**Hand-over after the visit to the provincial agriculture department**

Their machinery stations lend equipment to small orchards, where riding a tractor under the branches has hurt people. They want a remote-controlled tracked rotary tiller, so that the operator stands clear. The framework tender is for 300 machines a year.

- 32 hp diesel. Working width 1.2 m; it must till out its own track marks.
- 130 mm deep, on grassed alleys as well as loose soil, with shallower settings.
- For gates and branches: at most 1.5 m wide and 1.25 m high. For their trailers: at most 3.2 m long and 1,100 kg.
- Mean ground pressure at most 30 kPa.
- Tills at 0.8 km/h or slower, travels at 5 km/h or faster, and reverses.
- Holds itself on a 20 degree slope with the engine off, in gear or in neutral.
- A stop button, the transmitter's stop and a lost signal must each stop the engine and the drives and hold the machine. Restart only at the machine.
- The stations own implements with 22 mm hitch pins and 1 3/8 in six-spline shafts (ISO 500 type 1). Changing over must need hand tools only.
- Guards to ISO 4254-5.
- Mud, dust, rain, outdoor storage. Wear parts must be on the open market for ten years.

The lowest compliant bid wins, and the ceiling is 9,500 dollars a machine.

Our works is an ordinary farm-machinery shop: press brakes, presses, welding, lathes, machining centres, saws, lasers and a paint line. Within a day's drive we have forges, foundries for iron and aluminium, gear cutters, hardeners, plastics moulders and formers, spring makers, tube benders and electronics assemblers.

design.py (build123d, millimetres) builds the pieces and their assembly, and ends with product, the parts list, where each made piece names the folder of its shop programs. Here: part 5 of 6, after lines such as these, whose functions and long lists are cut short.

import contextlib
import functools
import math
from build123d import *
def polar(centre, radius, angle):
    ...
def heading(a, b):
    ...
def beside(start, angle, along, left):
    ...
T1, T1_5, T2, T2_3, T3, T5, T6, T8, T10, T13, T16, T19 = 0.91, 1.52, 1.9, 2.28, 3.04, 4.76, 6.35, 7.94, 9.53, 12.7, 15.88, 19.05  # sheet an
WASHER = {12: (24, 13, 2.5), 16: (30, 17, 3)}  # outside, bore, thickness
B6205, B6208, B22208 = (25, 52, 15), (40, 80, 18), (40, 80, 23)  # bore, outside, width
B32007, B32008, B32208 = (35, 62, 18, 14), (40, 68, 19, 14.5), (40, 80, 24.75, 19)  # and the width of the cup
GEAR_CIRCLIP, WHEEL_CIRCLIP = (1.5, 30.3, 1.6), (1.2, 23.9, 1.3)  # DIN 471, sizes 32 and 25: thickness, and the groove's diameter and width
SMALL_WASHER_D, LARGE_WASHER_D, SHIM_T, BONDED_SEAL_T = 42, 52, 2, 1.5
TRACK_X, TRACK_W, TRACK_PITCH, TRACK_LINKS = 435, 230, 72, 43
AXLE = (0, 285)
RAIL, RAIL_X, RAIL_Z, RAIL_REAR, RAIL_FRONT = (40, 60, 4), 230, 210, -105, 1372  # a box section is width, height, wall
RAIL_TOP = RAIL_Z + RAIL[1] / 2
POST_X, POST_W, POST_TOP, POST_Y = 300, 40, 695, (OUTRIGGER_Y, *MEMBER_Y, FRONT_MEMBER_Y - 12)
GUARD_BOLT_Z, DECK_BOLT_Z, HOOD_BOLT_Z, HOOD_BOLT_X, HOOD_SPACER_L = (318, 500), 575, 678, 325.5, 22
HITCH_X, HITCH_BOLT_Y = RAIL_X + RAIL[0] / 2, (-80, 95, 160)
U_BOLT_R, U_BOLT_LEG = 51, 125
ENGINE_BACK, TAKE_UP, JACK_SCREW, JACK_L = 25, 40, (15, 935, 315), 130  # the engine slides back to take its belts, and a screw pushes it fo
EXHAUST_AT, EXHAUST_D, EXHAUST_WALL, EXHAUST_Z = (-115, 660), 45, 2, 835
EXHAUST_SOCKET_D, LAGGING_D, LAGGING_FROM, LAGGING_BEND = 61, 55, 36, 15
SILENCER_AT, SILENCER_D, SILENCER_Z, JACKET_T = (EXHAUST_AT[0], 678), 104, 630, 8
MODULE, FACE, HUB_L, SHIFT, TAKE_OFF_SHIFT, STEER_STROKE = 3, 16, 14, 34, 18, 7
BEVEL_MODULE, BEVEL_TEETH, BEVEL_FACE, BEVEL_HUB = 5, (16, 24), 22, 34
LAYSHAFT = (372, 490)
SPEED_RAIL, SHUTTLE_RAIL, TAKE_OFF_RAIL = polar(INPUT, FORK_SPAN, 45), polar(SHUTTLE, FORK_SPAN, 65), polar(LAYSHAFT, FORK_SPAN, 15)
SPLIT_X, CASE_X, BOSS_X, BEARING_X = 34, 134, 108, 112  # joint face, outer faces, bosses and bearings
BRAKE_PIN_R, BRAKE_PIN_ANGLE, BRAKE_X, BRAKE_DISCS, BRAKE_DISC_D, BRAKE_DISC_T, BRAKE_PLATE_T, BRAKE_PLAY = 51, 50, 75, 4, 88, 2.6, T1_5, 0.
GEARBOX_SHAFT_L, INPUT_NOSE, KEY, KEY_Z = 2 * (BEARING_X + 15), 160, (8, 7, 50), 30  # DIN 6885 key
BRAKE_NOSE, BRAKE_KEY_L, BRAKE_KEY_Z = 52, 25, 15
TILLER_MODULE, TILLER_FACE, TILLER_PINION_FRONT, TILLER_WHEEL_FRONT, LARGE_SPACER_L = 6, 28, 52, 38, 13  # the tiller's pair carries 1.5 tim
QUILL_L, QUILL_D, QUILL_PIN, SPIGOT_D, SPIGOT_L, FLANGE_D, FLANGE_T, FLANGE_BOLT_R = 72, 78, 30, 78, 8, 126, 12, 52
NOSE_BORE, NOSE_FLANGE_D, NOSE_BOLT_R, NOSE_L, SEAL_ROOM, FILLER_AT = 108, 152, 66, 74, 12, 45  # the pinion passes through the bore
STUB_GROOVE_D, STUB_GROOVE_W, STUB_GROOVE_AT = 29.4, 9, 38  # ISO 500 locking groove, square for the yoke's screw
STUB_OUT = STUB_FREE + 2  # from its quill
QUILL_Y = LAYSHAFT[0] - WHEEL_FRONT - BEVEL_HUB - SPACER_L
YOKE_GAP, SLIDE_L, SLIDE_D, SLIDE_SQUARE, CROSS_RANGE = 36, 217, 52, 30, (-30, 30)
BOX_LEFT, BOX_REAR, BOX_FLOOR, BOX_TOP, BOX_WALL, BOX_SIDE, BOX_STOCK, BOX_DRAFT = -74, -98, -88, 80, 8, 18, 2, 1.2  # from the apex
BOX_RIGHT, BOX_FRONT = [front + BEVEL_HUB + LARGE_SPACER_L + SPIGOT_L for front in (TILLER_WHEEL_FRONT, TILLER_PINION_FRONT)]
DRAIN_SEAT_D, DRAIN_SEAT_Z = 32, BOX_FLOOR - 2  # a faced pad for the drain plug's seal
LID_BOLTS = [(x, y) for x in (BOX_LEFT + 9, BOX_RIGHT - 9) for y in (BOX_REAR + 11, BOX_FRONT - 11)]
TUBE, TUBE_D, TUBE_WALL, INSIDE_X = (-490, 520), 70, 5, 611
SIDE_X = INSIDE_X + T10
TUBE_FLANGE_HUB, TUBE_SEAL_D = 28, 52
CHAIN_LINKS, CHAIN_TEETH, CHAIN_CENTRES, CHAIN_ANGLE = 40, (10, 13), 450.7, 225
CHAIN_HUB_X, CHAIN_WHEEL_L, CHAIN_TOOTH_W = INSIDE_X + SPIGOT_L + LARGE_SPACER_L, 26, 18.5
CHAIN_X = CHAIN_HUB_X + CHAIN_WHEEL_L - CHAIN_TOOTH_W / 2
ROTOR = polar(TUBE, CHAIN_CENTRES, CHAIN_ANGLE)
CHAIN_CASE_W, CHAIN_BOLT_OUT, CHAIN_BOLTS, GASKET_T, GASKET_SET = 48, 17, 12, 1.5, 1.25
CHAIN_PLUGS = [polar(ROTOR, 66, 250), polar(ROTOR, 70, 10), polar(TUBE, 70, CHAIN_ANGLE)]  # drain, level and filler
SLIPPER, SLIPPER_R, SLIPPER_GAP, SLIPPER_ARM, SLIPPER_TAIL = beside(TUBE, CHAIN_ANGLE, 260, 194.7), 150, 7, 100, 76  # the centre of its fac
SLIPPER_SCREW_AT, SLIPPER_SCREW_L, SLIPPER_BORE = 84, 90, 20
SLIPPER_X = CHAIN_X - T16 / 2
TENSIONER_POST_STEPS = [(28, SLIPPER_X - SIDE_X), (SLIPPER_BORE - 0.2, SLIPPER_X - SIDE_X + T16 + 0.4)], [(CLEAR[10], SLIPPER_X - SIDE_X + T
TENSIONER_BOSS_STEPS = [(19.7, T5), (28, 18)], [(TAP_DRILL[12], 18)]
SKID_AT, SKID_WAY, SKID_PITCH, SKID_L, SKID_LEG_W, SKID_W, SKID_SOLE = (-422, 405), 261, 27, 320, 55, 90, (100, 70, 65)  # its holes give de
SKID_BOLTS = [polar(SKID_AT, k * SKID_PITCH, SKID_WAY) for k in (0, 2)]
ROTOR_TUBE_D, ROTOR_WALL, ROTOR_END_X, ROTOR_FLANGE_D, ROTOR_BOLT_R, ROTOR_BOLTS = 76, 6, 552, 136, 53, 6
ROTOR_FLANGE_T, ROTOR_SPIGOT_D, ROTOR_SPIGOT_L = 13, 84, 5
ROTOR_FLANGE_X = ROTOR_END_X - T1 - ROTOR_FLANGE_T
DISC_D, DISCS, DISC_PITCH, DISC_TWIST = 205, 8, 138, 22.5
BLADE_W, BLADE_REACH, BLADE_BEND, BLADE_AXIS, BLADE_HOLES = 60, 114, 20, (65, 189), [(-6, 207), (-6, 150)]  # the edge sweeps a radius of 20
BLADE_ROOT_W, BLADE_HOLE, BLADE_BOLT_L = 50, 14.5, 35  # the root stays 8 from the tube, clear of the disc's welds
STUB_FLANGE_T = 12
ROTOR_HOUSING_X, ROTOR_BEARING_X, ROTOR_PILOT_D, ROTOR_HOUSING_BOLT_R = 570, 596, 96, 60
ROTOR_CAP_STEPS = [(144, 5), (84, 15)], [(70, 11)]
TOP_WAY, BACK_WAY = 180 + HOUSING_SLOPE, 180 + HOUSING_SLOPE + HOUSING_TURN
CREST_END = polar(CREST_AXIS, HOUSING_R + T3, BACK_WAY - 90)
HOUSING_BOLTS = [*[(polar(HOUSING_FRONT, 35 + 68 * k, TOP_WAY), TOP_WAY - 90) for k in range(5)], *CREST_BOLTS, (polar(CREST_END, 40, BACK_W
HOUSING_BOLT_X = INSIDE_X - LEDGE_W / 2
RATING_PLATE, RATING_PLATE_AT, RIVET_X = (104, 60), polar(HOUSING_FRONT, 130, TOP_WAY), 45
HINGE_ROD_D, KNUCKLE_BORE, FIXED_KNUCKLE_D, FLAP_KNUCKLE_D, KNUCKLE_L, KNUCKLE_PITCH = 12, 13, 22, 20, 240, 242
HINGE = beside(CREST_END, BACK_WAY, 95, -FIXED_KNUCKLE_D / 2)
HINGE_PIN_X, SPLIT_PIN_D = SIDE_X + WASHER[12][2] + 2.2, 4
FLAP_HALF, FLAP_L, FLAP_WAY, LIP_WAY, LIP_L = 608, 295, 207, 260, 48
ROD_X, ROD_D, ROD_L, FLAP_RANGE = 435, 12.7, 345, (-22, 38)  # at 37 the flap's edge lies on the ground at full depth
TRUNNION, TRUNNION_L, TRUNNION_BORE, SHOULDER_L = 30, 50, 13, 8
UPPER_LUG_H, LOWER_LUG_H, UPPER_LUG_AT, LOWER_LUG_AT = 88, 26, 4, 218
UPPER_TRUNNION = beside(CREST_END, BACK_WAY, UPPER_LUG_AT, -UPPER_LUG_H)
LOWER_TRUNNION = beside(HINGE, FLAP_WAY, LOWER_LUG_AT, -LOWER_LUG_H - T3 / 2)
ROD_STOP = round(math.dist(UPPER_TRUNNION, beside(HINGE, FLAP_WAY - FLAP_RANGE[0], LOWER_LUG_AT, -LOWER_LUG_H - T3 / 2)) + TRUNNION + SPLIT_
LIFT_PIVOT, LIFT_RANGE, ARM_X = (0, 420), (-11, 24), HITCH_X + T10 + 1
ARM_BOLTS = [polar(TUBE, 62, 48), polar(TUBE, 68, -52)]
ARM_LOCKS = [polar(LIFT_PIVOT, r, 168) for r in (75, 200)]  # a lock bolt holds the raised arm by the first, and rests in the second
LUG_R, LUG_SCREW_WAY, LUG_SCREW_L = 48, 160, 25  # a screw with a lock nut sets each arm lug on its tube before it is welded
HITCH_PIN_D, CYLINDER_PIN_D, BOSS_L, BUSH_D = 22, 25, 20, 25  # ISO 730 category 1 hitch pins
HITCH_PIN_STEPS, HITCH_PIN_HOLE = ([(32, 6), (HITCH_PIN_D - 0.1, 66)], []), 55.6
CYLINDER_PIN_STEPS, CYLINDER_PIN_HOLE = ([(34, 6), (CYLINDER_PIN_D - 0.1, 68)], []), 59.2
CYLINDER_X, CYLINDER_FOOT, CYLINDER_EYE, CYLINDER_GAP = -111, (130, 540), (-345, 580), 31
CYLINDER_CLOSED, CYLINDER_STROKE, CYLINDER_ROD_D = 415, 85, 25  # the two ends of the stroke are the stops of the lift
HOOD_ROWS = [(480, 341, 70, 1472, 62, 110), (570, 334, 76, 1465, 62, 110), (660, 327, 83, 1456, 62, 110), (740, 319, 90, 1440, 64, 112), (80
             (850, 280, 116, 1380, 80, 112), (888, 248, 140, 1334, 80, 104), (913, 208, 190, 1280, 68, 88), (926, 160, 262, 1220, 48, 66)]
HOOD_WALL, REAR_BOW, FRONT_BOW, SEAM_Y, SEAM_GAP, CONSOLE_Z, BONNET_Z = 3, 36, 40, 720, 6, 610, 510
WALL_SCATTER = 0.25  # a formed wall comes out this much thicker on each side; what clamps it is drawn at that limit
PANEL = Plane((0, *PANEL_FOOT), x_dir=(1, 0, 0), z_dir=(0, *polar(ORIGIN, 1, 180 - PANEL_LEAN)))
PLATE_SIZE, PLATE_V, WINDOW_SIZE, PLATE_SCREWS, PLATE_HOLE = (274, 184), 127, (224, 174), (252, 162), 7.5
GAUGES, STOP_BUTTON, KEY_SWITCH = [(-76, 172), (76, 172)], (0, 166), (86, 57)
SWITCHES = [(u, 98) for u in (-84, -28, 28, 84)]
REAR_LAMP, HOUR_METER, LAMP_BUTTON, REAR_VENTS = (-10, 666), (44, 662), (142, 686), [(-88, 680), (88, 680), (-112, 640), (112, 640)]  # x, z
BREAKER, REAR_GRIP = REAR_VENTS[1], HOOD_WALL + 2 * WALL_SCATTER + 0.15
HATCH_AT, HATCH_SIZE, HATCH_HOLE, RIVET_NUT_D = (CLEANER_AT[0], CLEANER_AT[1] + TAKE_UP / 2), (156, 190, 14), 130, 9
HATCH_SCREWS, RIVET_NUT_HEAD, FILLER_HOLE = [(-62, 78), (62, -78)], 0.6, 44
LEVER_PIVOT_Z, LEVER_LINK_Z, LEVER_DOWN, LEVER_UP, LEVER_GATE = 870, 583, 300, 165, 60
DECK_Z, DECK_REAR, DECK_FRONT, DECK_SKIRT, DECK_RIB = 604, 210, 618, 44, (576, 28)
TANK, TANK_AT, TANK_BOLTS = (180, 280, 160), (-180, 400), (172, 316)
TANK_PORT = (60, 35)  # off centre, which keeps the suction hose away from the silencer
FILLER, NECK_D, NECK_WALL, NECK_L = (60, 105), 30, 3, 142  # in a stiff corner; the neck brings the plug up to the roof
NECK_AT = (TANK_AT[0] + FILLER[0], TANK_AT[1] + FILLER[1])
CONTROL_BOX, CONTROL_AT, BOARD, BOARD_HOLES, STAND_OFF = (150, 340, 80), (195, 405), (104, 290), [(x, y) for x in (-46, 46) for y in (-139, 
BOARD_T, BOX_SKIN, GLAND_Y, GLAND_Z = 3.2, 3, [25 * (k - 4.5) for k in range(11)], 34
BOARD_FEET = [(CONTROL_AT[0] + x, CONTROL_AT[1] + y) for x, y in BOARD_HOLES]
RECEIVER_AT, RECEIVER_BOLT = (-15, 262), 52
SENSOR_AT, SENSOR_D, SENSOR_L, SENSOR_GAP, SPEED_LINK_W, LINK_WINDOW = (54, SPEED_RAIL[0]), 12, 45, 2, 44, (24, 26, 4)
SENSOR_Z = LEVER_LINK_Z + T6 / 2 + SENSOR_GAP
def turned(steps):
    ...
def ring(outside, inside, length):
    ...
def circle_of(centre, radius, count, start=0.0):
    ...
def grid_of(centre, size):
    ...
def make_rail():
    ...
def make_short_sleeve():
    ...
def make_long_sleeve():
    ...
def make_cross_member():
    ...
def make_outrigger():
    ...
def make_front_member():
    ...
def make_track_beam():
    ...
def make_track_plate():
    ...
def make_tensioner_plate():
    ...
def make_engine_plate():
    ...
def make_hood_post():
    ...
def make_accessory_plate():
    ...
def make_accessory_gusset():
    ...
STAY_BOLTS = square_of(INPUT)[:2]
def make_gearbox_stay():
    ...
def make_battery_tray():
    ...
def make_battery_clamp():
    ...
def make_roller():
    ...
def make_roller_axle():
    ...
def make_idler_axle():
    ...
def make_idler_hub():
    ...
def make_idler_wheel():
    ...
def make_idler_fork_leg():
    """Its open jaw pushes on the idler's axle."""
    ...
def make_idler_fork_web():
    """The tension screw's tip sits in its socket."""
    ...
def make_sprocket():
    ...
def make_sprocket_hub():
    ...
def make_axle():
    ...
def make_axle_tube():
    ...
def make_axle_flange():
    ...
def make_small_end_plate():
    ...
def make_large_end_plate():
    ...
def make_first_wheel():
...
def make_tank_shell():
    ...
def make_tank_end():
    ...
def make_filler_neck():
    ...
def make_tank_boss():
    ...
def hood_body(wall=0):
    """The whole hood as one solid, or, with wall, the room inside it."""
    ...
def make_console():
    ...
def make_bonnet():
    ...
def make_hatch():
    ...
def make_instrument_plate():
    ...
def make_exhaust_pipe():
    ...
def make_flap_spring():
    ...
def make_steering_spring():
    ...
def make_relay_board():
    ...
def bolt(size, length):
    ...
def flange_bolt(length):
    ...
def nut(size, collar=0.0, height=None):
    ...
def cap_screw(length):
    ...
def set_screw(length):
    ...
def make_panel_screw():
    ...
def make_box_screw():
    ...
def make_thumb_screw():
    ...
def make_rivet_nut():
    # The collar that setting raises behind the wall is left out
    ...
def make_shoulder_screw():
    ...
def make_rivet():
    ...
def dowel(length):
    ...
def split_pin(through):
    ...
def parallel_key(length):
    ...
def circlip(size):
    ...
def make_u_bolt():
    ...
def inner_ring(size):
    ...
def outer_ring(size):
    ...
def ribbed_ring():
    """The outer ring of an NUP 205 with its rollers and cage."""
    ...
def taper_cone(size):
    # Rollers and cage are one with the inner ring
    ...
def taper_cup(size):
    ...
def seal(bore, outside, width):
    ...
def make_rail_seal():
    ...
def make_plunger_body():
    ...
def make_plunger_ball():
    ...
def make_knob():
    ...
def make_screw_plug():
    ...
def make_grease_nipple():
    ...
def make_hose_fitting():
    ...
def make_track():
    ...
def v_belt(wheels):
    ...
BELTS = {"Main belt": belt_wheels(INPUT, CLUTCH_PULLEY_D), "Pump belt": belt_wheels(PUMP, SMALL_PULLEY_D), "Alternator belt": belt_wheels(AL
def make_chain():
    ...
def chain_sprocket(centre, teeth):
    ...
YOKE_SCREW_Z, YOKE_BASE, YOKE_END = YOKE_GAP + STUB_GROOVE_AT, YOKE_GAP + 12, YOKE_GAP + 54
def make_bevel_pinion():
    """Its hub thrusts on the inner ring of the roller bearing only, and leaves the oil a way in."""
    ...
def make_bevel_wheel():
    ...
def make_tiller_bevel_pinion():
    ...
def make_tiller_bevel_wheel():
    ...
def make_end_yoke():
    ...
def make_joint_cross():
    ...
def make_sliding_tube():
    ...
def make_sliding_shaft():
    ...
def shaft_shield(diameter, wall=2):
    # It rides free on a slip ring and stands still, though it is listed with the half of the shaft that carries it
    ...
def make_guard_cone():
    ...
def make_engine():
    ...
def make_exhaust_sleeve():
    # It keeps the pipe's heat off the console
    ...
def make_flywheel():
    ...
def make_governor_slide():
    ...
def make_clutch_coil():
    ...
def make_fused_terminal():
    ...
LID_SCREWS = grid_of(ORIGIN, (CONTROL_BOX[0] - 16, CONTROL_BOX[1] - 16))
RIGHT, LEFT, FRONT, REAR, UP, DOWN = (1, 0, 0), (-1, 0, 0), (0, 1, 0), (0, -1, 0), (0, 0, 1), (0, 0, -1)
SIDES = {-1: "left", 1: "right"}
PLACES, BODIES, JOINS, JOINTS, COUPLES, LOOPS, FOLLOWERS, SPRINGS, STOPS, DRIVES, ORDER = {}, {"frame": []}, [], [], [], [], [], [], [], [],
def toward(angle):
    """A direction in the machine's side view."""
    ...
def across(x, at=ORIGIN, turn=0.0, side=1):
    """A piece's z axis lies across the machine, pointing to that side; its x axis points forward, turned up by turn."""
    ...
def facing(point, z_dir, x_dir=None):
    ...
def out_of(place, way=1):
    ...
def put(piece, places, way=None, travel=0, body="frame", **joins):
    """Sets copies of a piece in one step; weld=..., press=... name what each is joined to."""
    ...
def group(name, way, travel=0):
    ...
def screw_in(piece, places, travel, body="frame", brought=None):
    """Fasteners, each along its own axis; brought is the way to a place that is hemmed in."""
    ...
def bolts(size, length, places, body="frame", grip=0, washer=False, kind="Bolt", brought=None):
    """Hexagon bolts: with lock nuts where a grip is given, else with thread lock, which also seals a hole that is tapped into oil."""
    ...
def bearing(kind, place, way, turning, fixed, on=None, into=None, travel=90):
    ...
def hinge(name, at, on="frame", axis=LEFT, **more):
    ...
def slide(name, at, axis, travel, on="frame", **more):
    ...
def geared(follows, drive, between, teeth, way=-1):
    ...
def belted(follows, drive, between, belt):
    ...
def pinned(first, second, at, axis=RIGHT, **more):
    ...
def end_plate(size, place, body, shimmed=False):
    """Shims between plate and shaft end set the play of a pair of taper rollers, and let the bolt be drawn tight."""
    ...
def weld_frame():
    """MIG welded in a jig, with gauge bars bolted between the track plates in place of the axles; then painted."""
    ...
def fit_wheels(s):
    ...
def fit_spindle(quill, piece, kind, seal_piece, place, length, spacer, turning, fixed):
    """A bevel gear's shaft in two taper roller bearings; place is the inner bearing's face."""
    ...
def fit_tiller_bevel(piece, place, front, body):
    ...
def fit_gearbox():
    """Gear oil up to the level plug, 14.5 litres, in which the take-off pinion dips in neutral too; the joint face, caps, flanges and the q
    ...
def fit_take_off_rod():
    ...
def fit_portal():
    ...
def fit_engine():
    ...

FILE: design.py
def fit_deck():
    y, lean = SPEED_RAIL[0], math.degrees(math.atan2(SHIFT, LEVER_PIVOT_Z - LEVER_LINK_Z))
    lever = Location((0, y, LEVER_PIVOT_Z), (0, -lean, 0))
    with group("deck", UP, 480):
        deck = put("Deck", Pos(Z=DECK_Z))
        gap = TRUNNION_L / 2 + 0.8
        put("Lever stand", [facing((0, y + dy, DECK_Z), REAR, RIGHT) for dy in (-gap, gap + T6)], UP, 30, weld=deck)
        put("Deck rib", [facing((0, y + dy, DECK_Z - T3), REAR, RIGHT) for dy in (-gap, gap + T6)], DOWN, 30, weld=deck)
        with group("oil tank", UP, 40):
            floor = DECK_Z + T3
            base = put("Tank base", Pos(*TANK_AT, DECK_Z))
            shell = put("Tank shell", Pos(*TANK_AT, floor), UP, 30, weld=base)
            ports = []
            for s in SIDES:
                place = facing((TANK_AT[0], TANK_AT[1] + s * TANK[1] / 2, floor), (0, s, 0), (-s, 0, 0))
                end = put("Tank end", place, (0, s, 0), 40, weld=[base, shell])
                put("Tank boss", place * Pos(*TANK_PORT), (0, s, 0), 30, weld=end)
                ports.append(place * Pos(*TANK_PORT, 16))
            neck = put("Filler neck", Pos(*NECK_AT, floor + TANK[2]), UP, 30, weld=shell)
            filler = Pos(*NECK_AT, floor + TANK[2] + NECK_L - T2)
            put("Tank boss", filler, UP, 30, weld=neck)
            screw_in("Hose fitting", ports, 20)
            screw_in("Breather plug", filler * Pos(Z=16), 20)
        bolts(8, 20, [Pos(*p, floor) for p in grid_of(TANK_AT, TANK_BOLTS)], grip=2 * T3)
        put("Control box", Pos(*CONTROL_AT, DECK_Z), UP, 30)
        put("Receiver", Pos(*RECEIVER_AT, DECK_Z), UP, 30)  # the hand transmitter that is sold with it is left out
        put("Gear sensor", Pos(*SENSOR_AT, SENSOR_Z), UP, 30)
        screw_in("Sensor nut", [Pos(*SENSOR_AT, DECK_Z), facing((*SENSOR_AT, DECK_Z - T3), DOWN)], 35)
        board_z = DECK_Z + BOX_SKIN + STAND_OFF
        put("Stand off", [Pos(*p, DECK_Z + BOX_SKIN) for p in BOARD_FEET], UP, 90)
        screw_in("Box screw", [facing((*p, DECK_Z - T3), DOWN) for p in BOARD_FEET + circle_of(RECEIVER_AT, RECEIVER_BOLT, 2)], 15)
        screw_in("Cable gland", [facing((CONTROL_AT[0] - CONTROL_BOX[0] / 2, CONTROL_AT[1] + dy, DECK_Z + GLAND_Z), LEFT, UP) for dy in GLAND_Y], 15)
        put("Relay board", Pos(*CONTROL_AT, board_z), UP, 90)
        screw_in("Box screw", [Pos(*p, board_z + BOARD_T) for p in BOARD_FEET], 70)
        top = DECK_Z + CONTROL_BOX[2]
        put("Control box lid", Pos(*CONTROL_AT, top), UP, 20)
        screw_in("Box screw", [Pos(CONTROL_AT[0] + dx, CONTROL_AT[1] + dy, top + BOX_SKIN) for dx, dy in LID_SCREWS], 15)
    for post, brought in zip(POST_Y, (None, (0, 100, 0))):
        bolts(8, 12, [across(s * (POST_X - T3), (post, DECK_BOLT_Z), side=-s) for s in SIDES], kind="Flange bolt", brought=brought)
    with group("gear lever", out_of(lever), 330):
        rod = put("Gear lever", lever, body="gear lever")
        put("Trunnion", facing(lever.position, FRONT, out_of(lever)), out_of(lever), 200, "gear lever", weld=rod)
    screw_in("Shoulder screw, thread lock", [facing((0, y + s * (TRUNNION_L / 2 + SHOULDER_L), LEVER_PIVOT_Z), (0, s, 0)) for s in SIDES], 25, "gear lever")
    hinge("gear lever", lever.position, axis=FRONT, range=[0, 2 * lean])
    pinned("gear lever", "speed rail", (SHIFT, y, LEVER_LINK_Z), FRONT, type="slot", along=list(out_of(lever)))
    return lever


def weld_tube(s, box_x):
    tube = put(f"{SIDES[s].capitalize()} tube", across(box_x + s * TUBE_FLANGE_HUB, TUBE, side=s), body="lift")
    if s < 0:
        put("Cylinder lug", [across(CYLINDER_X + dx) for dx in (-CYLINDER_GAP / 2 - T10, CYLINDER_GAP / 2)], RIGHT, 100, "lift", weld=tube)
    put("Arm lug", across(s * (ARM_X + T16 + T13 / 2) - T13 / 2), (s, 0, 0), 350, "lift", weld=tube)
    screw = facing((s * (ARM_X + T16 + T13 / 2), *TUBE), toward(LUG_SCREW_WAY))
    with group(f"{SIDES[s]} lug screw", out_of(screw), 20):
        put("Bolt M8x25", screw * Pos(Z=TUBE_D / 2 + LUG_SCREW_L), body="lift")
        put("Nut M8", screw * Pos(Z=LUG_R), out_of(screw, -1), 30, "lift")
    return [put(piece, across(x - way * SPIGOT_L, TUBE, side=way), (-way, 0, 0), 30, "lift", weld=tube)
            for piece, x, way in (("Tube flange", box_x, s), ("End flange", s * INSIDE_X, -s))]


def fit_rotor():
    """Blades and discs are left bare where they clamp, and the blade bolts are drawn to 200 N m."""
    tube = put("Rotor tube", across(-ROTOR_TUBE_L / 2, ROTOR), body="rotor")
    discs = sorted((((k - (DISCS - 1) / 2) * DISC_PITCH, k * DISC_TWIST) for k in range(DISCS)), key=lambda disc: abs(disc[0]))
    for x, turn in discs:
        put("Blade disc", across(x - T8 / 2, ROTOR, turn), (math.copysign(1, x), 0, 0), 600, "rotor", weld=tube)
    for s in SIDES:
        put("Rotor flange", across(s * ROTOR_FLANGE_X, ROTOR, side=s), (s, 0, 0), 30, "rotor", weld=tube)
    for s in SIDES:
        seats = [Location((x + s * T8 / 2, *ROTOR), (turn + half + 45 - 45 * s, 0, 0)) * Pos(0, -BLADE_AXIS[0], -BLADE_AXIS[1]) for x, turn in discs for half in (0, 180)]
        for seat in seats:
            put(f"{SIDES[s].capitalize()} blade", seat, out_of(seat, -1), 230, "rotor")
            for piece, x, way, travel, aside in (("Blade bolt", T6, 1, BLADE_BOLT_L + 0.5, 55), ("Blade nut", -T8, -1, 22, -60)):
                clear = tuple(Plane(seat).y_dir * -170 + Plane(seat).z_dir * aside)
                screw_in(piece, [seat * facing((s * x, *hole), (s * way, 0, 0)) for hole in BLADE_HOLES], travel, "rotor", clear)


def fit_flap():
    with group("housing", toward(150), 300):
        housing = put("Rotor housing", Location(), body="lift")
        back = toward(BACK_WAY - 90)
        put("Housing knuckle", [across(s * KNUCKLE_PITCH - KNUCKLE_L / 2, HINGE) for s in SIDES], back, 30, "lift", weld=housing)
        lugs_x = [s * ROD_X + dx for s in SIDES for dx in (-TRUNNION_L / 2 - 0.8 - T6, TRUNNION_L / 2 + 0.8)]
        put("Upper rod lug", [across(x, polar(CREST_END, UPPER_LUG_AT, BACK_WAY), BACK_WAY - 180) for x in lugs_x], back, 30, "lift", weld=housing)
        plate = Location(on_profile(0, RATING_PLATE_AT, TOP_WAY - 90))
        screw_in("Rating plate", plate, 20, "lift")
        screw_in("Rivet", [plate * Pos(s * RIVET_X, 0, T1) for s in SIDES], 20, "lift")
    bolts(8, 12, [Location(on_profile(s * HOUSING_BOLT_X, *b)) for s in SIDES for b in HOUSING_BOLTS], "lift", kind="Flange bolt")
    with group("flap", toward(FLAP_WAY), 60):
        flap = put("Flap", Location(), body="flap")
        put("Flap knuckle", [across(k * KNUCKLE_PITCH - KNUCKLE_L / 2, HINGE) for k in (-2, 0, 2)], toward(FLAP_WAY - 180), 30, "flap", weld=flap)
        put("Lower rod lug", [across(x, beside(HINGE, FLAP_WAY, LOWER_LUG_AT, -T3 / 2), FLAP_WAY - 180) for x in lugs_x], toward(FLAP_WAY - 90), 30, "flap", weld=flap)
    rod = put("Hinge rod", across(-HINGE_ROD_L / 2, HINGE, 90), LEFT, 1300, "lift")
    screw_in("Washer M12", [across(s * SIDE_X, HINGE, side=s) for s in SIDES], 20, "lift")
    put("Hinge split pin", [facing((s * HINGE_PIN_X, *HINGE), UP, RIGHT) for s in SIDES], UP, 30, "lift")
    hinge("flap", (0, *HINGE), "lift", range=list(FLAP_RANGE), holds_by="load")  # the soil lifts it against the springs; there is no upper stop
    way = heading(LOWER_TRUNNION, UPPER_TRUNNION)
    for s, side in SIDES.items():
        x, rod_body, trunnion = s * ROD_X, f"{side} spring rod", f"{side} trunnion"

        def along(distance):
            return facing((x, *polar(LOWER_TRUNNION, distance, way)), toward(way), RIGHT)

        with group(rod_body, toward(way + 90), 60):
            bar = put("Spring rod", along(-TRUNNION / 2), body=rod_body)
            put("Trunnion", across(x, LOWER_TRUNNION, way), toward(way + 180), 40, rod_body, weld=bar)
            spring = put("Flap spring", along(TRUNNION / 2), toward(way), ROD_L, rod_body)
            block = put("Trunnion", across(x, UPPER_TRUNNION, way), toward(way), 130, trunnion)
            pin = put("Rod split pin", across(x, polar(LOWER_TRUNNION, ROD_STOP - TRUNNION / 2, way), way), RIGHT, 30, rod_body)
        for centre, body in ((LOWER_TRUNNION, rod_body), (UPPER_TRUNNION, trunnion)):
            screw_in("Shoulder screw, thread lock", [across(x + o * (TRUNNION_L / 2 + SHOULDER_L), centre, side=o) for o in SIDES], 25, body)
        hinge(trunnion, (x, *UPPER_TRUNNION), "lift", range=[-16, 31.5])
        slide(rod_body, (x, *UPPER_TRUNNION), toward(way), (-33, 73), trunnion)
        pinned(rod_body, "flap", (x, *LOWER_TRUNNION))
        SPRINGS.append({"copy": spring, "from": [rod_body, list(along(TRUNNION / 2).position)], "to": [trunnion, [x, *polar(UPPER_TRUNNION, -TRUNNION / 2, way)]]})
    STOPS.append({"joint": "flap", "at": FLAP_RANGE[0], "between": [pin, block]})

def fit_tiller():
    """The bevel box takes 1.3 litres of gear oil, the chain case 0.5 up to its level plug; flanges and threads are closed with anaerobic sealant."""
    left_x, right_x = SPLIT_X + BOX_LEFT, SPLIT_X + BOX_RIGHT
    apex = Pos(SPLIT_X, *TUBE)
    put("Bevel box", apex, body="lift")
    screw_in("Screw plug", apex * facing((0, 0, DRAIN_SEAT_Z), DOWN), 20, "lift")
    with group("right tube", RIGHT, 80):
        flanges = weld_tube(1, right_x)
        put("Tube seal", across(right_x - SPIGOT_L + 31, TUBE, side=-1), LEFT, 40, "lift", press=flanges[0])
        cross = put("Cross shaft", across(SPLIT_X + TILLER_WHEEL_FRONT + SHIM_T, TUBE), RIGHT, 600, "cross shaft")
        bearing("32008", across(right_x - SPIGOT_L, TUBE), LEFT, "cross shaft", "lift", cross, flanges[0])
        bearing("32008", across(INSIDE_X + SPIGOT_L, TUBE, side=-1), RIGHT, "cross shaft", "lift", cross, flanges[1])
    bolts(10, 25, [across(right_x + FLANGE_T, p) for p in TUBE_BOLTS], "lift")
    fit_tiller_bevel("Tiller bevel wheel", across(right_x - SPIGOT_L, TUBE), TILLER_WHEEL_FRONT, "cross shaft")
    nose = facing((SPLIT_X, TUBE[0] + BOX_FRONT - SPIGOT_L, TUBE[1]), FRONT, LEFT)
    with group("input quill", FRONT, 80):
        quill = put("Input quill", nose, body="lift")
        fit_spindle(quill, "Pinion shaft", "32208", "Input seal", nose, NOSE_L, LARGE_SPACER_L, "tiller input", "lift")
        fit_tiller_bevel("Tiller bevel pinion", nose, TILLER_PINION_FRONT, "tiller input")
    bolts(10, 25, [nose * Pos(*p, SPIGOT_L + FLANGE_T) for p in NOSE_BOLTS], "lift")
    put("Guard cone", nose, FRONT, 100, "lift", clamp=quill)
    rear = apex * BOX_FACES[2].location
    screw_in("Bevel box cover", rear, 20, "lift")
    bolts(10, 20, [rear * Pos(*p, T6) for p in FLANGE_BOLTS], "lift")
    put("Lid gasket", apex * Pos(Z=BOX_TOP), UP, 20, "lift")
    filler = apex * Pos(0, FILLER_AT, BOX_TOP + GASKET_SET + T5 - T2)
    with group("lid", UP, 20):
        put("Tank boss", filler, UP, 20, "lift", weld=put("Bevel box lid", apex * Pos(Z=BOX_TOP + GASKET_SET), body="lift"))
    bolts(8, 20, [apex * Pos(*p, BOX_TOP + GASKET_SET + T5) for p in LID_BOLTS], "lift")
    screw_in("Breather plug", filler * Pos(Z=16), 20, "lift")
    with group("left tube", LEFT, 30):
        for flange, x, s in zip(weld_tube(-1, left_x), (left_x, -INSIDE_X), (1, -1)):
            put("End cover", across(x, TUBE, side=s), (s, 0, 0), 20, "lift", press=flange)
    bolts(10, 25, [across(left_x - FLANGE_T, p, side=-1) for p in TUBE_BOLTS], "lift")
    for s, side in reversed(SIDES.items()):  # the rotor goes on the drive stub's spigot, and the left side follows it
        outward = (s, 0, 0)
        with group(f"{side} side", outward, 120):
            plate = put(f"{side.capitalize()} side plate", across(s * (SIDE_X - T10 / 2) - T10 / 2), body="lift")
            put("Housing ledge", Pos(X=s * HOUSING_BOLT_X), (-s, 0, 0), 30, "lift", weld=plate)
            housing = put("Rotor bearing housing", across(s * ROTOR_HOUSING_X, ROTOR, side=s), (-s, 0, 0), 30, "lift")
            put("Rotor seal", across(s * (ROTOR_HOUSING_X + 2), ROTOR, side=s), (-s, 0, 0), 30, "lift", press=housing)
            with group(f"{side} stub", (-s, 0, 0), 120):
                journal = put("Drive stub" if s > 0 else "Idle stub", across(s * (ROTOR_END_X - ROTOR_SPIGOT_L), ROTOR, side=s), body="rotor")
                put("Wrap guard", across(s * (ROTOR_END_X + STUB_FLANGE_T), ROTOR, side=s), outward, 110, "rotor", weld=journal)
            bearing("22208" if s > 0 else "1208", across(s * ROTOR_BEARING_X, ROTOR, side=s), outward, "rotor", "lift", journal, housing)  # rollers take the chain's pull
            if s < 0:
                end_plate(12, across(-ROTOR_BEARING_X - 18, ROTOR, side=-1), "rotor")
                put("Rotor cap", across(-SIDE_X, ROTOR, side=-1), LEFT, 30, "lift")
                screw_in("Grease nipple", across(-SIDE_X - ROTOR_CAP_STEPS[0][-1][1], ROTOR, side=-1), 10, "lift")
            bolts(10, 25 if s > 0 else 30, [across(s * (SIDE_X + 5 * (s < 0)), p, side=s) for p in ROTOR_HOUSING_BOLTS], "lift")
            screw_in("Rotor shim", across(s * ROTOR_END_X, ROTOR, side=-s), 10, "rotor")
        bolts(10, 25, [across(s * SIDE_X, p, side=s) for p in TUBE_BOLTS], "lift")
        if s > 0:
            with group("rotor", [[-10, 0, 0], [0, 0, -400]]):
                fit_rotor()
        bolts(10, 25, [across(s * ROTOR_FLANGE_X, p, side=-s) for p in circle_of(ROTOR, ROTOR_BOLT_R, ROTOR_BOLTS)], "rotor")
    for name, centre, body in (("Small", TUBE, "cross shaft"), ("Large", ROTOR, "rotor")):
        put("Large spacer", across(CHAIN_HUB_X - LARGE_SPACER_L, centre), RIGHT, 60, body)
        put(f"{name} chain wheel", across(CHAIN_HUB_X, centre), RIGHT, 60, body)
        end_plate(12, across(CHAIN_HUB_X + CHAIN_WHEEL_L, centre), body, shimmed=centre == TUBE)
    put("Chain", across(CHAIN_X), "wound", body="lift")  # it runs round, though it is listed with the tiller's frame
    post_end = across(SIDE_X + TENSIONER_POST_STEPS[0][-1][1], SLIPPER_PIVOT)
    with group("tensioner", toward(SLIPPER_OUT), 30):
        put("Tensioner post", across(SIDE_X, SLIPPER_PIVOT), body="lift")
        put("Chain tensioner", across(SLIPPER_X), RIGHT, 20, "lift")
    screw_in("Small end plate", post_end, 10, "lift")
    bolts(10, 50, post_end * Pos(Z=T5), "lift")
    put("Chain case gasket", across(SIDE_X), RIGHT, 70, "lift")
    x, screw = SIDE_X + GASKET_SET, facing((CHAIN_X, *SLIPPER_SEAT), toward(SLIPPER_OUT))
    bosses = [across(x + T6 + CHAIN_CASE_W + T3 - T2, p) for p in CHAIN_PLUGS]
    with group("chain case", RIGHT, 70):
        flange = put("Chain case flange", across(x), body="lift")
        wall = put("Chain case wall", across(x + T6), RIGHT, 20, "lift", weld=flange)
        cover = put("Chain case cover", across(x + T6 + CHAIN_CASE_W), RIGHT, 20, "lift", weld=wall)
        put("Tank boss", bosses, RIGHT, 20, "lift", weld=cover)
        put("Tensioner boss", screw, out_of(screw), 20, "lift", weld=wall)
    bolts(8, 16, [across(x + T6, p) for p in CHAIN_CASE_BOLTS], "lift")
    for plug, boss in zip(("Screw plug", "Screw plug", "Breather plug"), bosses):
        screw_in(plug, boss * Pos(Z=16), 20, "lift")
    with group("chain screw", out_of(screw), 30):
        put("Bolt M12x90", screw * Pos(Z=SLIPPER_SCREW_L - SLIPPER_GAP), body="lift")
        put("Nut M12", screw * Pos(Z=TENSIONER_BOSS_STEPS[0][-1][1]), out_of(screw, -1), 40, "lift")
    with group("case runner", RIGHT, 100):
        runner = put("Case runner", across(INSIDE_X), body="lift")
        put("Runner lug", [across(SIDE_X, *lug) for lug in RUNNER_LUGS], UP, 30, "lift", weld=runner)
    bolts(10, 20, [across(SIDE_X + T10, p) for p in RUNNER_BOLTS], "lift")  # the blades' wings would strike a nut inside
    for s, side in SIDES.items():
        with group(f"{side} skid", (-s, 0, 0), 20):
            leg = put("Skid leg", across(s * (INSIDE_X - T19 / 2) - T19 / 2, SKID_AT, SKID_WAY), body="lift")
            sole = facing((s * (INSIDE_X - T19 / 2), *polar(SKID_AT, SKID_L, SKID_WAY)), toward(SKID_WAY - 180), toward(SKID_WAY + 90))
            put("Skid shoe", sole, toward(SKID_WAY), 20, "lift", weld=leg)
        bolts(12, 50, [across(s * SIDE_X, p, side=s) for p in SKID_BOLTS], "lift", T10 + T19)
    fit_flap()
    for s, side in SIDES.items():
        with group(f"{side} arm", FRONT, 120):
            arm = put("Lift arm", across(s * (ARM_X + T16 / 2) - T16 / 2), body="lift")
            put("Arm bush", across(s * (ARM_X + 0.4), LIFT_PIVOT, side=s), (s, 0, 0), 30, "lift", press=arm)
        bolts(16, 50, [across(s * ARM_X, p, side=-s) for p in ARM_BOLTS], "lift", T16 + T13)
        bolts(16, 50, across(s * ARM_X, ARM_LOCKS[1], side=-s), "lift", T16)  # the lock bolt, at rest
    hinge("lift", (0, *LIFT_PIVOT), range=list(LIFT_RANGE))
    hinge("tiller input", nose.position, "lift", FRONT)
    hinge("cross shaft", (right_x, *TUBE), "lift")
    hinge("rotor", (0, *ROTOR), "lift")
    geared("cross shaft", "tiller input", ["Tiller bevel wheel-1", "Tiller bevel pinion-1"], BEVEL_TEETH, 1)
    belted("rotor", "cross shaft", ["Large chain wheel-1", "Small chain wheel-1"], "Chain-1")


def fit_universal_shaft():
    """The engine gives it 329 N m. Against a stone the main clutch slips, which holds it to 458."""
    reach = STUB_OUT + YOKE_GAP
    front, rear = Vector(SPLIT_X, QUILL_Y - QUILL_L - reach, LAYSHAFT[1]), Vector(SPLIT_X, TUBE[0] + BOX_FRONT - SPIGOT_L + NOSE_L + reach, TUBE[1])
    way = (rear - front).normalized()
    upright = Vector(LEFT).cross(way)
    put("End yoke", facing(front, FRONT, RIGHT), REAR, 300, "take off")
    put("Joint cross", facing(front, way, RIGHT), "with", body="front cross")
    put("Sliding tube", facing(front, way, upright), "with", body="sliding tube")
    put("Sliding shaft", facing(rear, -way, upright), "with", body="sliding shaft")
    put("Outer shield", facing(front, way, upright), "with", body="sliding tube")
    put("Inner shield", facing(rear, -way, upright), "with", body="sliding shaft")
    put("Joint cross", facing(rear, way, RIGHT), "with", body="rear cross")
    put("End yoke", facing(rear, REAR, RIGHT), "with", body="tiller input")
    hinge("front cross", front, "take off", RIGHT, range=list(CROSS_RANGE))
    hinge("sliding tube", front, "front cross", upright, range=list(CROSS_RANGE))
    slide("sliding shaft", (front + rear) / 2, way, (-45, 18), "sliding tube")
    hinge("rear cross", rear, "sliding shaft", upright, range=list(CROSS_RANGE))
    pinned("rear cross", "tiller input", rear)
    # No gears here: the two crosses pass the turn on, within one per cent at working depth
    COUPLES.append({"follows": "tiller input", "drive": "take off", "ratio": 1, "between": ["End yoke-2", "Joint cross-2"]})
    return [facing(point + Vector(STUB_GROOVE_D / 2 + 12, s * YOKE_SCREW_Z, 0), RIGHT) for point, s in ((front, 1), (rear, -1))]


def fit_pin(piece, place, hole, body="frame", shim_at=0):
    put(piece, place, out_of(place, -1), 70, body)
    if shim_at:  # chosen to suit the welded lugs
        screw_in("Pin shim", place * Pos(Z=shim_at), 15, body)
    put(piece.replace("pin", "split pin"), place * facing((0, 0, hole), RIGHT, UP), UP, 40, body)


def fit_lift():
    for s in SIDES:
        fit_pin("Hitch pin", across(s * (HITCH_X - BOSS_L - 6), LIFT_PIVOT, 90, s), HITCH_PIN_HOLE)
    foot, eye, way = (CYLINDER_X, *CYLINDER_FOOT), (CYLINDER_X, *CYLINDER_EYE), toward(heading(CYLINDER_FOOT, CYLINDER_EYE))
    put("Lift cylinder", facing(foot, way, RIGHT), UP, 120, "lift cylinder")
    put("Lift rod", facing(eye, way, RIGHT), "with", body="lift rod")
    for centre, body in ((CYLINDER_FOOT, "frame"), (CYLINDER_EYE, "lift")):
        fit_pin("Cylinder pin", across(CYLINDER_X - CYLINDER_GAP / 2 - T10 - 6, centre, 90), CYLINDER_PIN_HOLE, body, 6 + CYLINDER_GAP + 2 * T10)
    hinge("lift cylinder", foot, range=[-8.5, 19])
    out = math.dist(foot, eye) - CYLINDER_CLOSED
    slide("lift rod", eye, way, (-out - 0.1, CYLINDER_STROKE - out + 0.1), "lift cylinder")
    pinned("lift rod", "lift", eye)
    DRIVES.append({"joint": "lift", "by": ["Lift cylinder-1", "Lift rod-1"], "rated": 1750, "peak": 2280, "speed": 10, "brake": True})  # the check valve is its brake


def on_rear_face(x, z):
    point, normal = min(hood_body().find_intersection_points(Axis((x, 0, z), FRONT)), key=lambda hit: hit[0].Y)
    return facing(point + normal * WALL_SCATTER, normal, Vector(UP).cross(normal))


def fit_device(piece, places, wall, thread=22):
    for place in places:
        screw_in(piece, place, 50)
        if thread > 22:
            put("Gauge dial", place, "with")
        screw_in(f"Panel nut M{thread}", place * Location((0, 0, -wall), (180, 0, 0)), 45)


def bolt_hood(posts):
    """Each bolt is tight on a steel spacer; the shell floats between two rubbers."""
    seats = [across(s * (POST_X + T8), (y, HOOD_BOLT_Z), side=s) for s in SIDES for y in posts]
    screw_in("Hood spacer", seats, 25)
    screw_in("Rubber washer", [seat * Pos(Z=HOOD_BOLT_X - POST_X - T8) for seat in seats], 10)
    bolts(8, 30, [seat * Pos(Z=HOOD_SPACER_L) for seat in seats], kind="Flange bolt")


def fit_hood(lever):
    for k, (s, y) in enumerate(((s, y) for s in SIDES for y in POST_Y), 1):
        put("Rubber pad", across(s * (POST_X + T8), (y, HOOD_BOLT_Z), side=s), (s, 0, 0), 20, glue=f"Hood post-{k}")
    put("Air cleaner", Location(), UP, 200, clamp="Engine-1")
    roof = Pos(*HATCH_AT, HOOD_ROWS[-1][0] + WALL_SCATTER)
    with group("console", UP, 450):
        put("Rivet nut", [roof * Pos(*p) for p in HATCH_SCREWS], UP, 20, crimp=put("Console", Location()))
        screw_in("Instrument plate", Location(PANEL.offset(WALL_SCATTER)), 20)
        face = Location(PANEL.offset(WALL_SCATTER + T2))
        screws = [face * Pos(*p) for p in grid_of((0, PLATE_V), PLATE_SCREWS)]
        screw_in("Panel screw", screws, 20)
        screw_in("Lock nut M6", [p * Location((0, 0, -T2 - HOOD_WALL - 2 * WALL_SCATTER), (180, 0, 0)) for p in screws], 15)
        fit_device("Gauge", [face * Pos(*p) for p in GAUGES], T2, 52)
        fit_device("Stop button", [face * Pos(*STOP_BUTTON)], T2)
        fit_device("Key switch", [face * Pos(*KEY_SWITCH)], T2)
        fit_device("Pilot lamp", [face * Pos(*p) for p in SWITCHES[:2]], T2)
        fit_device("Push button", [face * Pos(*p) for p in SWITCHES[2:]], T2)
        for piece, at in (("Rear lamp", REAR_LAMP), ("Hour meter", HOUR_METER), ("Push button", LAMP_BUTTON)):
            fit_device(piece, [on_rear_face(*at)], REAR_GRIP)
        screw_in("Breaker", on_rear_face(*BREAKER) * Location((0, 0, -REAR_GRIP), (180, 0, 0)), 25)
        screw_in("Breaker nut", on_rear_face(*BREAKER), 20)
    bolt_hood(POST_Y[:2])
    screw_in("Hatch", roof * Pos(Z=RIVET_NUT_HEAD), 20)
    screw_in("Thumb screw", [roof * Pos(*p, RIVET_NUT_HEAD + T1_5) for p in HATCH_SCREWS], 25)
    screw_in("Knob", lever * Pos(Z=LEVER_UP), 20, "gear lever")
    with group("exhaust", UP, 110):
        pipe = put("Exhaust pipe", Pos(*EXHAUST_AT, EXHAUST_Z))
        put("Exhaust sleeve", Pos(*EXHAUST_AT, EXHAUST_Z), pipe, tie=pipe)  # its two steel ties are left out
    socket = facing((*EXHAUST_AT, EXHAUST_Z + 20), FRONT)
    screw_in("Exhaust screw", socket * Pos(Z=EXHAUST_D / 2 + 16), 12)
    screw_in("Nut M8", socket * Pos(Z=EXHAUST_SOCKET_D / 2), 12)
    put("Bonnet", Location(), UP, 450)
    bolt_hood(POST_Y[2:])


def lay_out():
    weld_frame()
    wheels = {s: fit_wheels(s) for s in SIDES}
    with group("gearbox", [[0, -22, 0], [0, 0, 600]]):
        fit_gearbox()
    put("U bolt", [Pos(s * RAIL_X, *AXLE) for s in SIDES], UP, 190)
    screw_in("Lock nut M12", [facing((s * RAIL_X, y, RAIL_TOP - RAIL[1]), DOWN) for s in SIDES for y in (-U_BOLT_R, U_BOLT_R)], 25)
    bolts(10, 20, [across(CASE_X + T10, p) for p in STAY_BOLTS])
    fit_take_off_rod()
    fit_portal()
    for k, (s, side) in enumerate(reversed(SIDES.items()), 1):
        track = put("Track", across(s * TRACK_X), "wound")  # endless, levered over the slackened idler; it runs round, though it is listed with the frame
        for body, wheel in wheels[s].items():
            belted(body, f"{side} track", [wheel, f"Sprocket-{k}"], track)
    fit_engine()
    put("Belt guard", Pos(X=-POST_X - T8 - T2), UP, 420)
    bolts(8, 12, [across(-POST_X - T8 - T2, p, side=-1) for p in GUARD_BOLTS], kind="Flange bolt")
    lever = fit_deck()
    front_screw, rear_screw = fit_universal_shaft()
    screw_in("Yoke screw, thread lock", front_screw, 75, "take off")
    with group("tiller", REAR, 300):
        fit_tiller()
    screw_in("Yoke screw, thread lock", rear_screw, 55, "tiller input")
    fit_lift()
    fit_hood(lever)


def placed(piece, shape):
    return [place * shape for place in PLACES[piece]]


if __name__ == "__main__":
    lay_out()
    assembly = Compound(children=[
        *placed("Bevel box lid", make_bevel_box_lid()),  # Bevel box lid
        *placed("Bevel box cover", make_bevel_box_cover()),  # Bevel box cover
        *placed("Short sleeve", make_short_sleeve()),  # Short sleeve
        *placed("Long sleeve", make_long_sleeve()),  # Long sleeve
        *placed("Cross member", make_cross_member()),  # Cross member
        *placed("Outrigger", make_outrigger()),  # Outrigger
        *placed("Front member", make_front_member()),  # Front member
        *placed("Track beam", make_track_beam()),  # Track beam
        *placed("Track plate", make_track_plate()),  # Track plate
        *placed("Tensioner plate", make_tensioner_plate()),  # Tensioner plate
        *placed("Engine plate", make_engine_plate()),  # Engine plate
        *placed("Hood post", make_hood_post()),  # Hood post
        *placed("Accessory plate", make_accessory_plate()),  # Accessory plate
        *placed("Accessory gusset", make_accessory_gusset()),  # Accessory gusset
        *placed("Gearbox stay", make_gearbox_stay()),  # Gearbox stay
        *placed("Battery tray", make_battery_tray()),  # Battery tray
        *placed("Battery clamp", make_battery_clamp()),  # Battery clamp
        *placed("Idler fork leg", make_idler_fork_leg()),  # Idler fork leg
        *placed("Idler fork web", make_idler_fork_web()),  # Idler fork web
        *placed("Push rod hanger", make_push_rod_hanger()),  # Push rod hanger
        *placed("Push rod lug", make_push_rod_lug()),  # Push rod lug
        *placed("Master shield", make_master_shield()),  # Master shield
        *placed("Deck", make_deck()),  # Deck
        *placed("Deck rib", make_deck_rib()),  # Deck rib
        *placed("Lever stand", make_lever_stand()),  # Lever stand
        *placed("Belt guard", make_belt_guard()),  # Belt guard
        *placed("Air scoop", make_air_scoop()),  # Air scoop
        *placed("Scoop floor", make_scoop_floor()),  # Scoop floor
        *placed("Scoop grille", make_scoop_grille()),  # Scoop grille
        *placed("Tank base", make_tank_base()),  # Tank base
        *placed("Tank shell", make_tank_shell()),  # Tank shell
        *placed("Tank end", make_tank_end()),  # Tank end
        *placed("Tank boss", make_tank_boss()),  # Tank boss
        *placed("Filler neck", make_filler_neck()),  # Filler neck
        *placed("Chain case flange", make_chain_case_flange()),  # Chain case flange
        *placed("Chain case wall", make_chain_case_wall()),  # Chain case wall
        *placed("Chain case cover", make_chain_case_cover()),  # Chain case cover
        *placed("Tensioner boss", make_tensioner_boss()),  # Tensioner boss
        *placed("Housing ledge", make_housing_ledge()),  # Housing ledge
        *placed("Housing knuckle", make_housing_knuckle()),  # Housing knuckle
        *placed("Flap knuckle", make_flap_knuckle()),  # Flap knuckle
        *placed("Upper rod lug", make_upper_rod_lug()),  # Upper rod lug
        *placed("Lower rod lug", make_lower_rod_lug()),  # Lower rod lug
        *placed("Spring rod", make_spring_rod()),  # Spring rod
        *placed("Trunnion", make_trunnion()),  # Trunnion
        *placed("Wrap guard", make_wrap_guard()),  # Wrap guard
        *placed("Rotor housing", make_rotor_housing()),  # Rotor housing
        *placed("Flap", make_flap()),  # Flap
        *placed("Small end plate", make_small_end_plate()),  # Small end plate
        *placed("Large end plate", make_large_end_plate()),  # Large end plate
        *placed("Hinge rod", make_hinge_rod()),  # Hinge rod
        *placed("Speed link", make_speed_link()),  # Speed link
        *placed("Shuttle link", make_shuttle_link()),  # Shuttle link
        *placed("Take off link", make_take_off_link()),  # Take off link
        *placed("Rail", make_rail()),  # Rail
        *placed("End flange", make_end_flange()),  # End flange
        *placed("Idler hub", make_idler_hub()),  # Idler hub
        *placed("Idler wheel", make_idler_wheel()),  # Idler wheel
        *placed("Sprocket", make_sprocket()),  # Sprocket
        *placed("Sprocket hub", make_sprocket_hub()),  # Sprocket hub
        *placed("Axle tube", make_axle_tube()),  # Axle tube
        *placed("Axle flange", make_axle_flange()),  # Axle flange
        *placed("Hitch plate", make_hitch_plate()),  # Hitch plate
        *placed("Bridge", make_bridge()),  # Bridge
        *placed("Pivot boss", make_pivot_boss()),  # Pivot boss
        *placed("Anchor lug", make_anchor_lug()),  # Anchor lug
        *placed("Cylinder lug", make_cylinder_lug()),  # Cylinder lug
        *placed("Arm lug", make_arm_lug()),  # Arm lug
        *placed("Lift arm", make_lift_arm()),  # Lift arm
        *placed("Left tube", make_left_tube()),  # Left tube
        *placed("Right tube", make_right_tube()),  # Right tube
        *placed("Tube flange", make_tube_flange()),  # Tube flange
        *placed("Left side plate", make_left_side_plate()),  # Left side plate
        *placed("Right side plate", make_right_side_plate()),  # Right side plate
        *placed("Skid leg", make_skid_leg()),  # Skid leg
        *placed("Skid shoe", make_skid_shoe()),  # Skid shoe
        *placed("Case runner", make_case_runner()),  # Case runner
        *placed("Runner lug", make_runner_lug()),  # Runner lug
        *placed("Rotor tube", make_rotor_tube()),  # Rotor tube
        *placed("Rotor flange", make_rotor_flange()),  # Rotor flange
        *placed("Rotor shim", make_rotor_shim()),  # Rotor shim
        *placed("Blade disc", make_blade_disc()),  # Blade disc
        *placed("Idle stub", make_idle_stub()),  # Idle stub
        *placed("Reverse bracket", make_reverse_bracket()),  # Reverse bracket
        *placed("Shift fork", make_shift_fork()),  # Shift fork
        *placed("Speed rail", make_speed_rail()),  # Speed rail
        *placed("Shuttle rail", make_shuttle_rail()),  # Shuttle rail
        *placed("Take off rail", make_take_off_rail()),  # Take off rail
        *placed("Roller", make_roller()),  # Roller
        *placed("Roller axle", make_roller_axle()),  # Roller axle
        *placed("Idler axle", make_idler_axle()),  # Idler axle
        *placed("Hitch pin", make_hitch_pin()),  # Hitch pin
        *placed("Cylinder pin", make_cylinder_pin()),  # Cylinder pin
        *placed("Brake pin", make_brake_pin()),  # Brake pin
        *placed("Spring seat", make_spring_seat()),  # Spring seat
        *placed("Reverse post", make_reverse_post()),  # Reverse post
        *placed("Small spacer", make_small_spacer()),  # Small spacer
        *placed("Large spacer", make_large_spacer()),  # Large spacer
        *placed("Brake plate", make_brake_plate()),  # Brake plate
        *placed("Pressure plate", make_pressure_plate()),  # Pressure plate
        *placed("Chain tensioner", make_chain_tensioner()),  # Chain tensioner
        *placed("Tensioner post", make_tensioner_post()),  # Tensioner post
        *placed("Axle", make_axle()),  # Axle
        *placed("Gearbox shaft", make_gearbox_shaft()),  # Gearbox shaft
        *placed("Layshaft", make_layshaft()),  # Layshaft
        *placed("Input shaft", make_input_shaft()),  # Input shaft
        *placed("Shuttle shaft", make_shuttle_shaft()),  # Shuttle shaft
        *placed("Steering shaft", make_steering_shaft()),  # Steering shaft
        *placed("Bevel shaft", make_bevel_shaft()),  # Bevel shaft
        *placed("Pinion shaft", make_pinion_shaft()),  # Pinion shaft
        *placed("Cross shaft", make_cross_shaft()),  # Cross shaft
        *placed("Reverse pin", make_reverse_pin()),  # Reverse pin
        *placed("Steering fork", make_steering_fork()),  # Steering fork
        *placed("Left blade", make_left_blade()),  # Left blade
        *placed("Right blade", make_right_blade()),  # Right blade
        *placed("Drive stub", make_drive_stub()),  # Drive stub
        *placed("Gear lever", make_gear_lever()),  # Gear lever
        *placed("First wheel", make_first_wheel()),  # First wheel
        *placed("Second wheel", make_second_wheel()),  # Second wheel
        *placed("Third wheel", make_third_wheel()),  # Third wheel
        *placed("Take off pinion", make_take_off_pinion()),  # Take off pinion
        *placed("Reverse pinion", make_reverse_pinion()),  # Reverse pinion
        *placed("Reduction pinion", make_reduction_pinion()),  # Reduction pinion
        *placed("Shuttle wheel", make_shuttle_wheel()),  # Shuttle wheel
        *placed("Take off wheel", make_take_off_wheel()),  # Take off wheel
        *placed("Cluster gear", make_cluster_gear()),  # Cluster gear
        *placed("Reverse idler", make_reverse_idler()),  # Reverse idler
        *placed("Final gear", make_final_gear()),  # Final gear
        *placed("Centre gear", make_centre_gear()),  # Centre gear
        *placed("Steering pinion", make_steering_pinion()),  # Steering pinion
        *placed("Left case", make_left_case()),  # Left case
        *placed("Right case", make_right_case()),  # Right case
        *placed("Bevel box", make_bevel_box()),  # Bevel box
        *placed("Bearing cap", make_bearing_cap()),  # Bearing cap
        *placed("Brake flange", make_brake_flange()),  # Brake flange
        *placed("Take off quill", make_take_off_quill()),  # Take off quill
        *placed("Input quill", make_input_quill()),  # Input quill
        *placed("Rotor bearing housing", make_rotor_bearing_housing()),  # Rotor bearing housing
        *placed("Rotor cap", make_rotor_cap()),  # Rotor cap
        *placed("Engine pulley", make_engine_pulley()),  # Engine pulley
        *placed("Brake anvil", make_brake_anvil()),  # Brake anvil
        *placed("Console", make_console()),  # Console
        *placed("Bonnet", make_bonnet()),  # Bonnet
        *placed("Instrument plate", make_instrument_plate()),  # Instrument plate
        *placed("Hatch", make_hatch()),  # Hatch
        *placed("Exhaust pipe", make_exhaust_pipe()),  # Exhaust pipe
        *placed("Rating plate", make_rating_plate()),  # Rating plate
        *placed("Flap spring", make_flap_spring()),  # Flap spring
        *placed("Steering spring", make_steering_spring()),  # Steering spring
        *placed("Lid gasket", make_lid_gasket()),  # Lid gasket
        *placed("Chain case gasket", make_chain_case_gasket()),  # Chain case gasket
        *placed("Relay board", make_relay_board()),  # Relay board
        *placed("Bolt M6x35", bolt(6, 35)),  # Bolt M6x35

        *placed("Bolt M6x12, thread lock", bolt(6, 12)),  # Bolt M6x12, thread lock
        *placed("Bolt M6x60, thread lock", bolt(6, 60)),  # Bolt M6x60, thread lock
        *placed("Bolt M8x10, thread lock", bolt(8, 10)),  # Bolt M8x10, thread lock
        *placed("Bolt M8x16, thread lock", bolt(8, 16)),  # Bolt M8x16, thread lock
        *placed("Bolt M8x20, thread lock", bolt(8, 20)),  # Bolt M8x20, thread lock
        *placed("Bolt M10x20, thread lock", bolt(10, 20)),  # Bolt M10x20, thread lock
        *placed("Bolt M10x25, thread lock", bolt(10, 25)),  # Bolt M10x25, thread lock
        *placed("Bolt M10x30, thread lock", bolt(10, 30)),  # Bolt M10x30, thread lock
        *placed("Bolt M10x50, thread lock", bolt(10, 50)),  # Bolt M10x50, thread lock
        *placed("Bolt M10x65, thread lock", bolt(10, 65)),  # Bolt M10x65, thread lock
        *placed("Bolt M12x25, thread lock", bolt(12, 25)),  # Bolt M12x25, thread lock
        *placed("Bolt M12x30, thread lock", bolt(12, 30)),  # Bolt M12x30, thread lock
        *placed("Bolt M12x35, thread lock", bolt(12, 35)),  # Bolt M12x35, thread lock
        *placed("Bolt M12x50", bolt(12, 50)),  # Bolt M12x50
        *placed("Bolt M12x65", bolt(12, 65)),  # Bolt M12x65
        *placed("Bolt M12x90", bolt(12, SLIPPER_SCREW_L)),  # Bolt M12x90
        *placed("Bolt M16x30, thread lock", bolt(16, 30)),  # Bolt M16x30, thread lock
        *placed("Bolt M16x50", bolt(16, 50)),  # Bolt M16x50
        *placed("Bolt M16x130", bolt(16, JACK_L)),  # Bolt M16x130
        *placed("Lock nut M6", nut(6, 1.8)),  # Lock nut M6
        *placed("Lock nut M8", nut(8, 2.4)),  # Lock nut M8
        *placed("Lock nut M12", nut(12, 3.6)),  # Lock nut M12
        *placed("Lock nut M16", nut(16, 4.8)),  # Lock nut M16
        *placed("Nut M16", nut(16)),  # Nut M16
        *placed("Nut M12", nut(12)),  # Nut M12
        *placed("Nut M8", nut(8)),  # Nut M8
        *placed("Blade bolt", bolt(14, BLADE_BOLT_L)),  # Blade bolt
        *placed("Blade nut", nut(14, 1.3)),  # Blade nut
        *placed("Bolt M8x20", bolt(8, 20)),  # Bolt M8x20
        *placed("Bolt M8x25", bolt(8, LUG_SCREW_L)),  # Bolt M8x25
        *placed("Case screw, thread lock", cap_screw(25)),  # Case screw, thread lock
        *placed("Flange screw, thread lock", cap_screw(16)),  # Flange screw, thread lock
        *placed("Yoke screw, thread lock", set_screw(12)),  # Yoke screw, thread lock
        *placed("Exhaust screw", set_screw(16)),  # Exhaust screw
        *placed("Panel screw", make_panel_screw()),  # Panel screw
        *placed("Thumb screw", make_thumb_screw()),  # Thumb screw
        *placed("Rivet nut", make_rivet_nut()),  # Rivet nut
        *placed("Box screw", make_box_screw()),  # Box screw
        *placed("Rivet", make_rivet()),  # Rivet
        *placed("Case dowel", dowel(24)),  # Case dowel
        *placed("Quill dowel", dowel(16)),  # Quill dowel
        *placed("Bearing 6205 inner", inner_ring(B6205)),  # Bearing 6205 inner
        *placed("Bearing 6205 outer", outer_ring(B6205)),  # Bearing 6205 outer
        *placed("Bearing NUP205 inner", inner_ring(B6205)),  # Bearing NUP205 inner
        *placed("Bearing NUP205 outer", ribbed_ring()),  # Bearing NUP205 outer
        *placed("Bearing 6208 inner", inner_ring(B6208)),  # Bearing 6208 inner
        *placed("Bearing 6208 outer", outer_ring(B6208)),  # Bearing 6208 outer
        *placed("Bearing 1208 inner", inner_ring(B6208)),  # Bearing 1208 inner
        *placed("Bearing 1208 outer", outer_ring(B6208)),  # Bearing 1208 outer
        *placed("Bearing 22208 inner", inner_ring(B22208)),  # Bearing 22208 inner
        *placed("Bearing 22208 outer", outer_ring(B22208)),  # Bearing 22208 outer
        *placed("Bearing 32007 inner", taper_cone(B32007)),  # Bearing 32007 inner
        *placed("Bearing 32007 outer", taper_cup(B32007)),  # Bearing 32007 outer
        *placed("Bearing 32008 inner", taper_cone(B32008)),  # Bearing 32008 inner
        *placed("Bearing 32008 outer", taper_cup(B32008)),  # Bearing 32008 outer
        *placed("Bearing 32208 inner", taper_cone(B32208)),  # Bearing 32208 inner
        *placed("Bearing 32208 outer", taper_cup(B32208)),  # Bearing 32208 outer
        *placed("Shoulder screw, thread lock", make_shoulder_screw()),  # Shoulder screw, thread lock
        *placed("Hinge split pin", split_pin(HINGE_ROD_D)),  # Hinge split pin
        *placed("Rod split pin", split_pin(ROD_D)),  # Rod split pin
        *placed("Hitch split pin", split_pin(HITCH_PIN_D)),  # Hitch split pin
        *placed("Cylinder split pin", split_pin(CYLINDER_PIN_D)),  # Cylinder split pin
        *placed("Washer M12", ring(*WASHER[12])),  # Washer M12
        *placed("Washer M16", ring(*WASHER[16])),  # Washer M16
        *placed("Flange bolt M8x12, thread lock", flange_bolt(12)),  # Flange bolt M8x12, thread lock
        *placed("Flange bolt M8x20, thread lock", flange_bolt(20)),  # Flange bolt M8x20, thread lock
        *placed("Flange bolt M8x30, thread lock", flange_bolt(30)),  # Flange bolt M8x30, thread lock
        *placed("Flange bolt M8x80, thread lock", flange_bolt(80)),  # Flange bolt M8x80, thread lock
        *placed("Shim pack", ring(18, 12, SHIM_T)),  # Shim pack
        *placed("Large shim pack", ring(30, 22, SHIM_T)),  # Large shim pack
        *placed("Pin shim", ring(35, CYLINDER_PIN_D, 1)),  # Pin shim
        *placed("Bonded seal", ring(16, 10.7, BONDED_SEAL_T)),  # Bonded seal
        *placed("Rail seal", make_rail_seal()),  # Rail seal
        *placed("Hood spacer", ring(10, 8.2, HOOD_SPACER_L)),  # Hood spacer
        *placed("Fused terminal", make_fused_terminal()),  # Fused terminal
        *placed("Exhaust sleeve", make_exhaust_sleeve()),  # Exhaust sleeve
        *placed("Silencer jacket", ring(SILENCER_D + 2 * JACKET_T, SILENCER_D + 0.1, 200)),  # Silencer jacket
        *placed("Key", parallel_key(KEY[2])),  # Key
        *placed("Brake key", parallel_key(BRAKE_KEY_L)),  # Brake key
        *placed("Circlip", circlip(GEAR_CIRCLIP)),  # Circlip
        *placed("Wheel circlip", circlip(WHEEL_CIRCLIP)),  # Wheel circlip
        *placed("U bolt", make_u_bolt()),  # U bolt
        *placed("Arm bush", ring(BUSH_D, HITCH_PIN_D, 15)),  # Arm bush
        *placed("Axle seal", seal(55, 80, 10)),  # Axle seal
        *placed("Quill seal", seal(45, 62, 8)),  # Quill seal
        *placed("Input seal", seal(50, 80, 8)),  # Input seal
        *placed("Rotor seal", seal(50, 72, 8)),  # Rotor seal
        *placed("Wheel seal", seal(25, 52, 7)),  # Wheel seal
        *placed("Brake seal", seal(25, 40, 7)),  # Brake seal
        *placed("Tube seal", seal(40, TUBE_SEAL_D, 7)),  # Tube seal
        *placed("End cover", turned(([(68, 8)], [(62, 6)]))),  # End cover
        *placed("Brake disc", toothed_disc(BRAKE_DISC_T)),  # Brake disc
        *placed("Plunger body", make_plunger_body()),  # Plunger body
        *placed("Plunger ball", make_plunger_ball()),  # Plunger ball
        *placed("Knob", make_knob()),  # Knob
        *placed("Screw plug", make_screw_plug()),  # Screw plug
        *placed("Grease nipple", make_grease_nipple()),  # Grease nipple
        *placed("Breather plug", make_screw_plug()),  # Breather plug
        *placed("Hose fitting", make_hose_fitting()),  # Hose fitting
        *placed("Track", make_track()),  # Track
        *placed("Main belt", v_belt(BELTS["Main belt"])),  # Main belt
        *placed("Pump belt", v_belt(BELTS["Pump belt"])),  # Pump belt
        *placed("Alternator belt", v_belt(BELTS["Alternator belt"])),  # Alternator belt
        *placed("Chain", make_chain()),  # Chain
        *placed("Small chain wheel", chain_sprocket(TUBE, CHAIN_TEETH[0])),  # Small chain wheel
        *placed("Large chain wheel", chain_sprocket(ROTOR, CHAIN_TEETH[1])),  # Large chain wheel
        *placed("Bevel pinion", make_bevel_pinion()),  # Bevel pinion
        *placed("Bevel wheel", make_bevel_wheel()),  # Bevel wheel
        *placed("Tiller bevel pinion", make_tiller_bevel_pinion()),  # Tiller bevel pinion
        *placed("Tiller bevel wheel", make_tiller_bevel_wheel()),  # Tiller bevel wheel
        *placed("End yoke", make_end_yoke()),  # End yoke
        *placed("Joint cross", make_joint_cross()),  # Joint cross
        *placed("Sliding tube", make_sliding_tube()),  # Sliding tube
        *placed("Sliding shaft", make_sliding_shaft()),  # Sliding shaft
        *placed("Outer shield", shaft_shield(66)),  # Outer shield
        *placed("Inner shield", shaft_shield(60)),  # Inner shield
        *placed("Guard cone", make_guard_cone()),  # Guard cone
        *placed("Engine", make_engine()),  # Engine
        *placed("Flywheel", make_flywheel()),  # Flywheel
        *placed("Governor slide", make_governor_slide()),  # Governor slide
        *placed("Clutch coil", make_clutch_coil()),  # Clutch coil
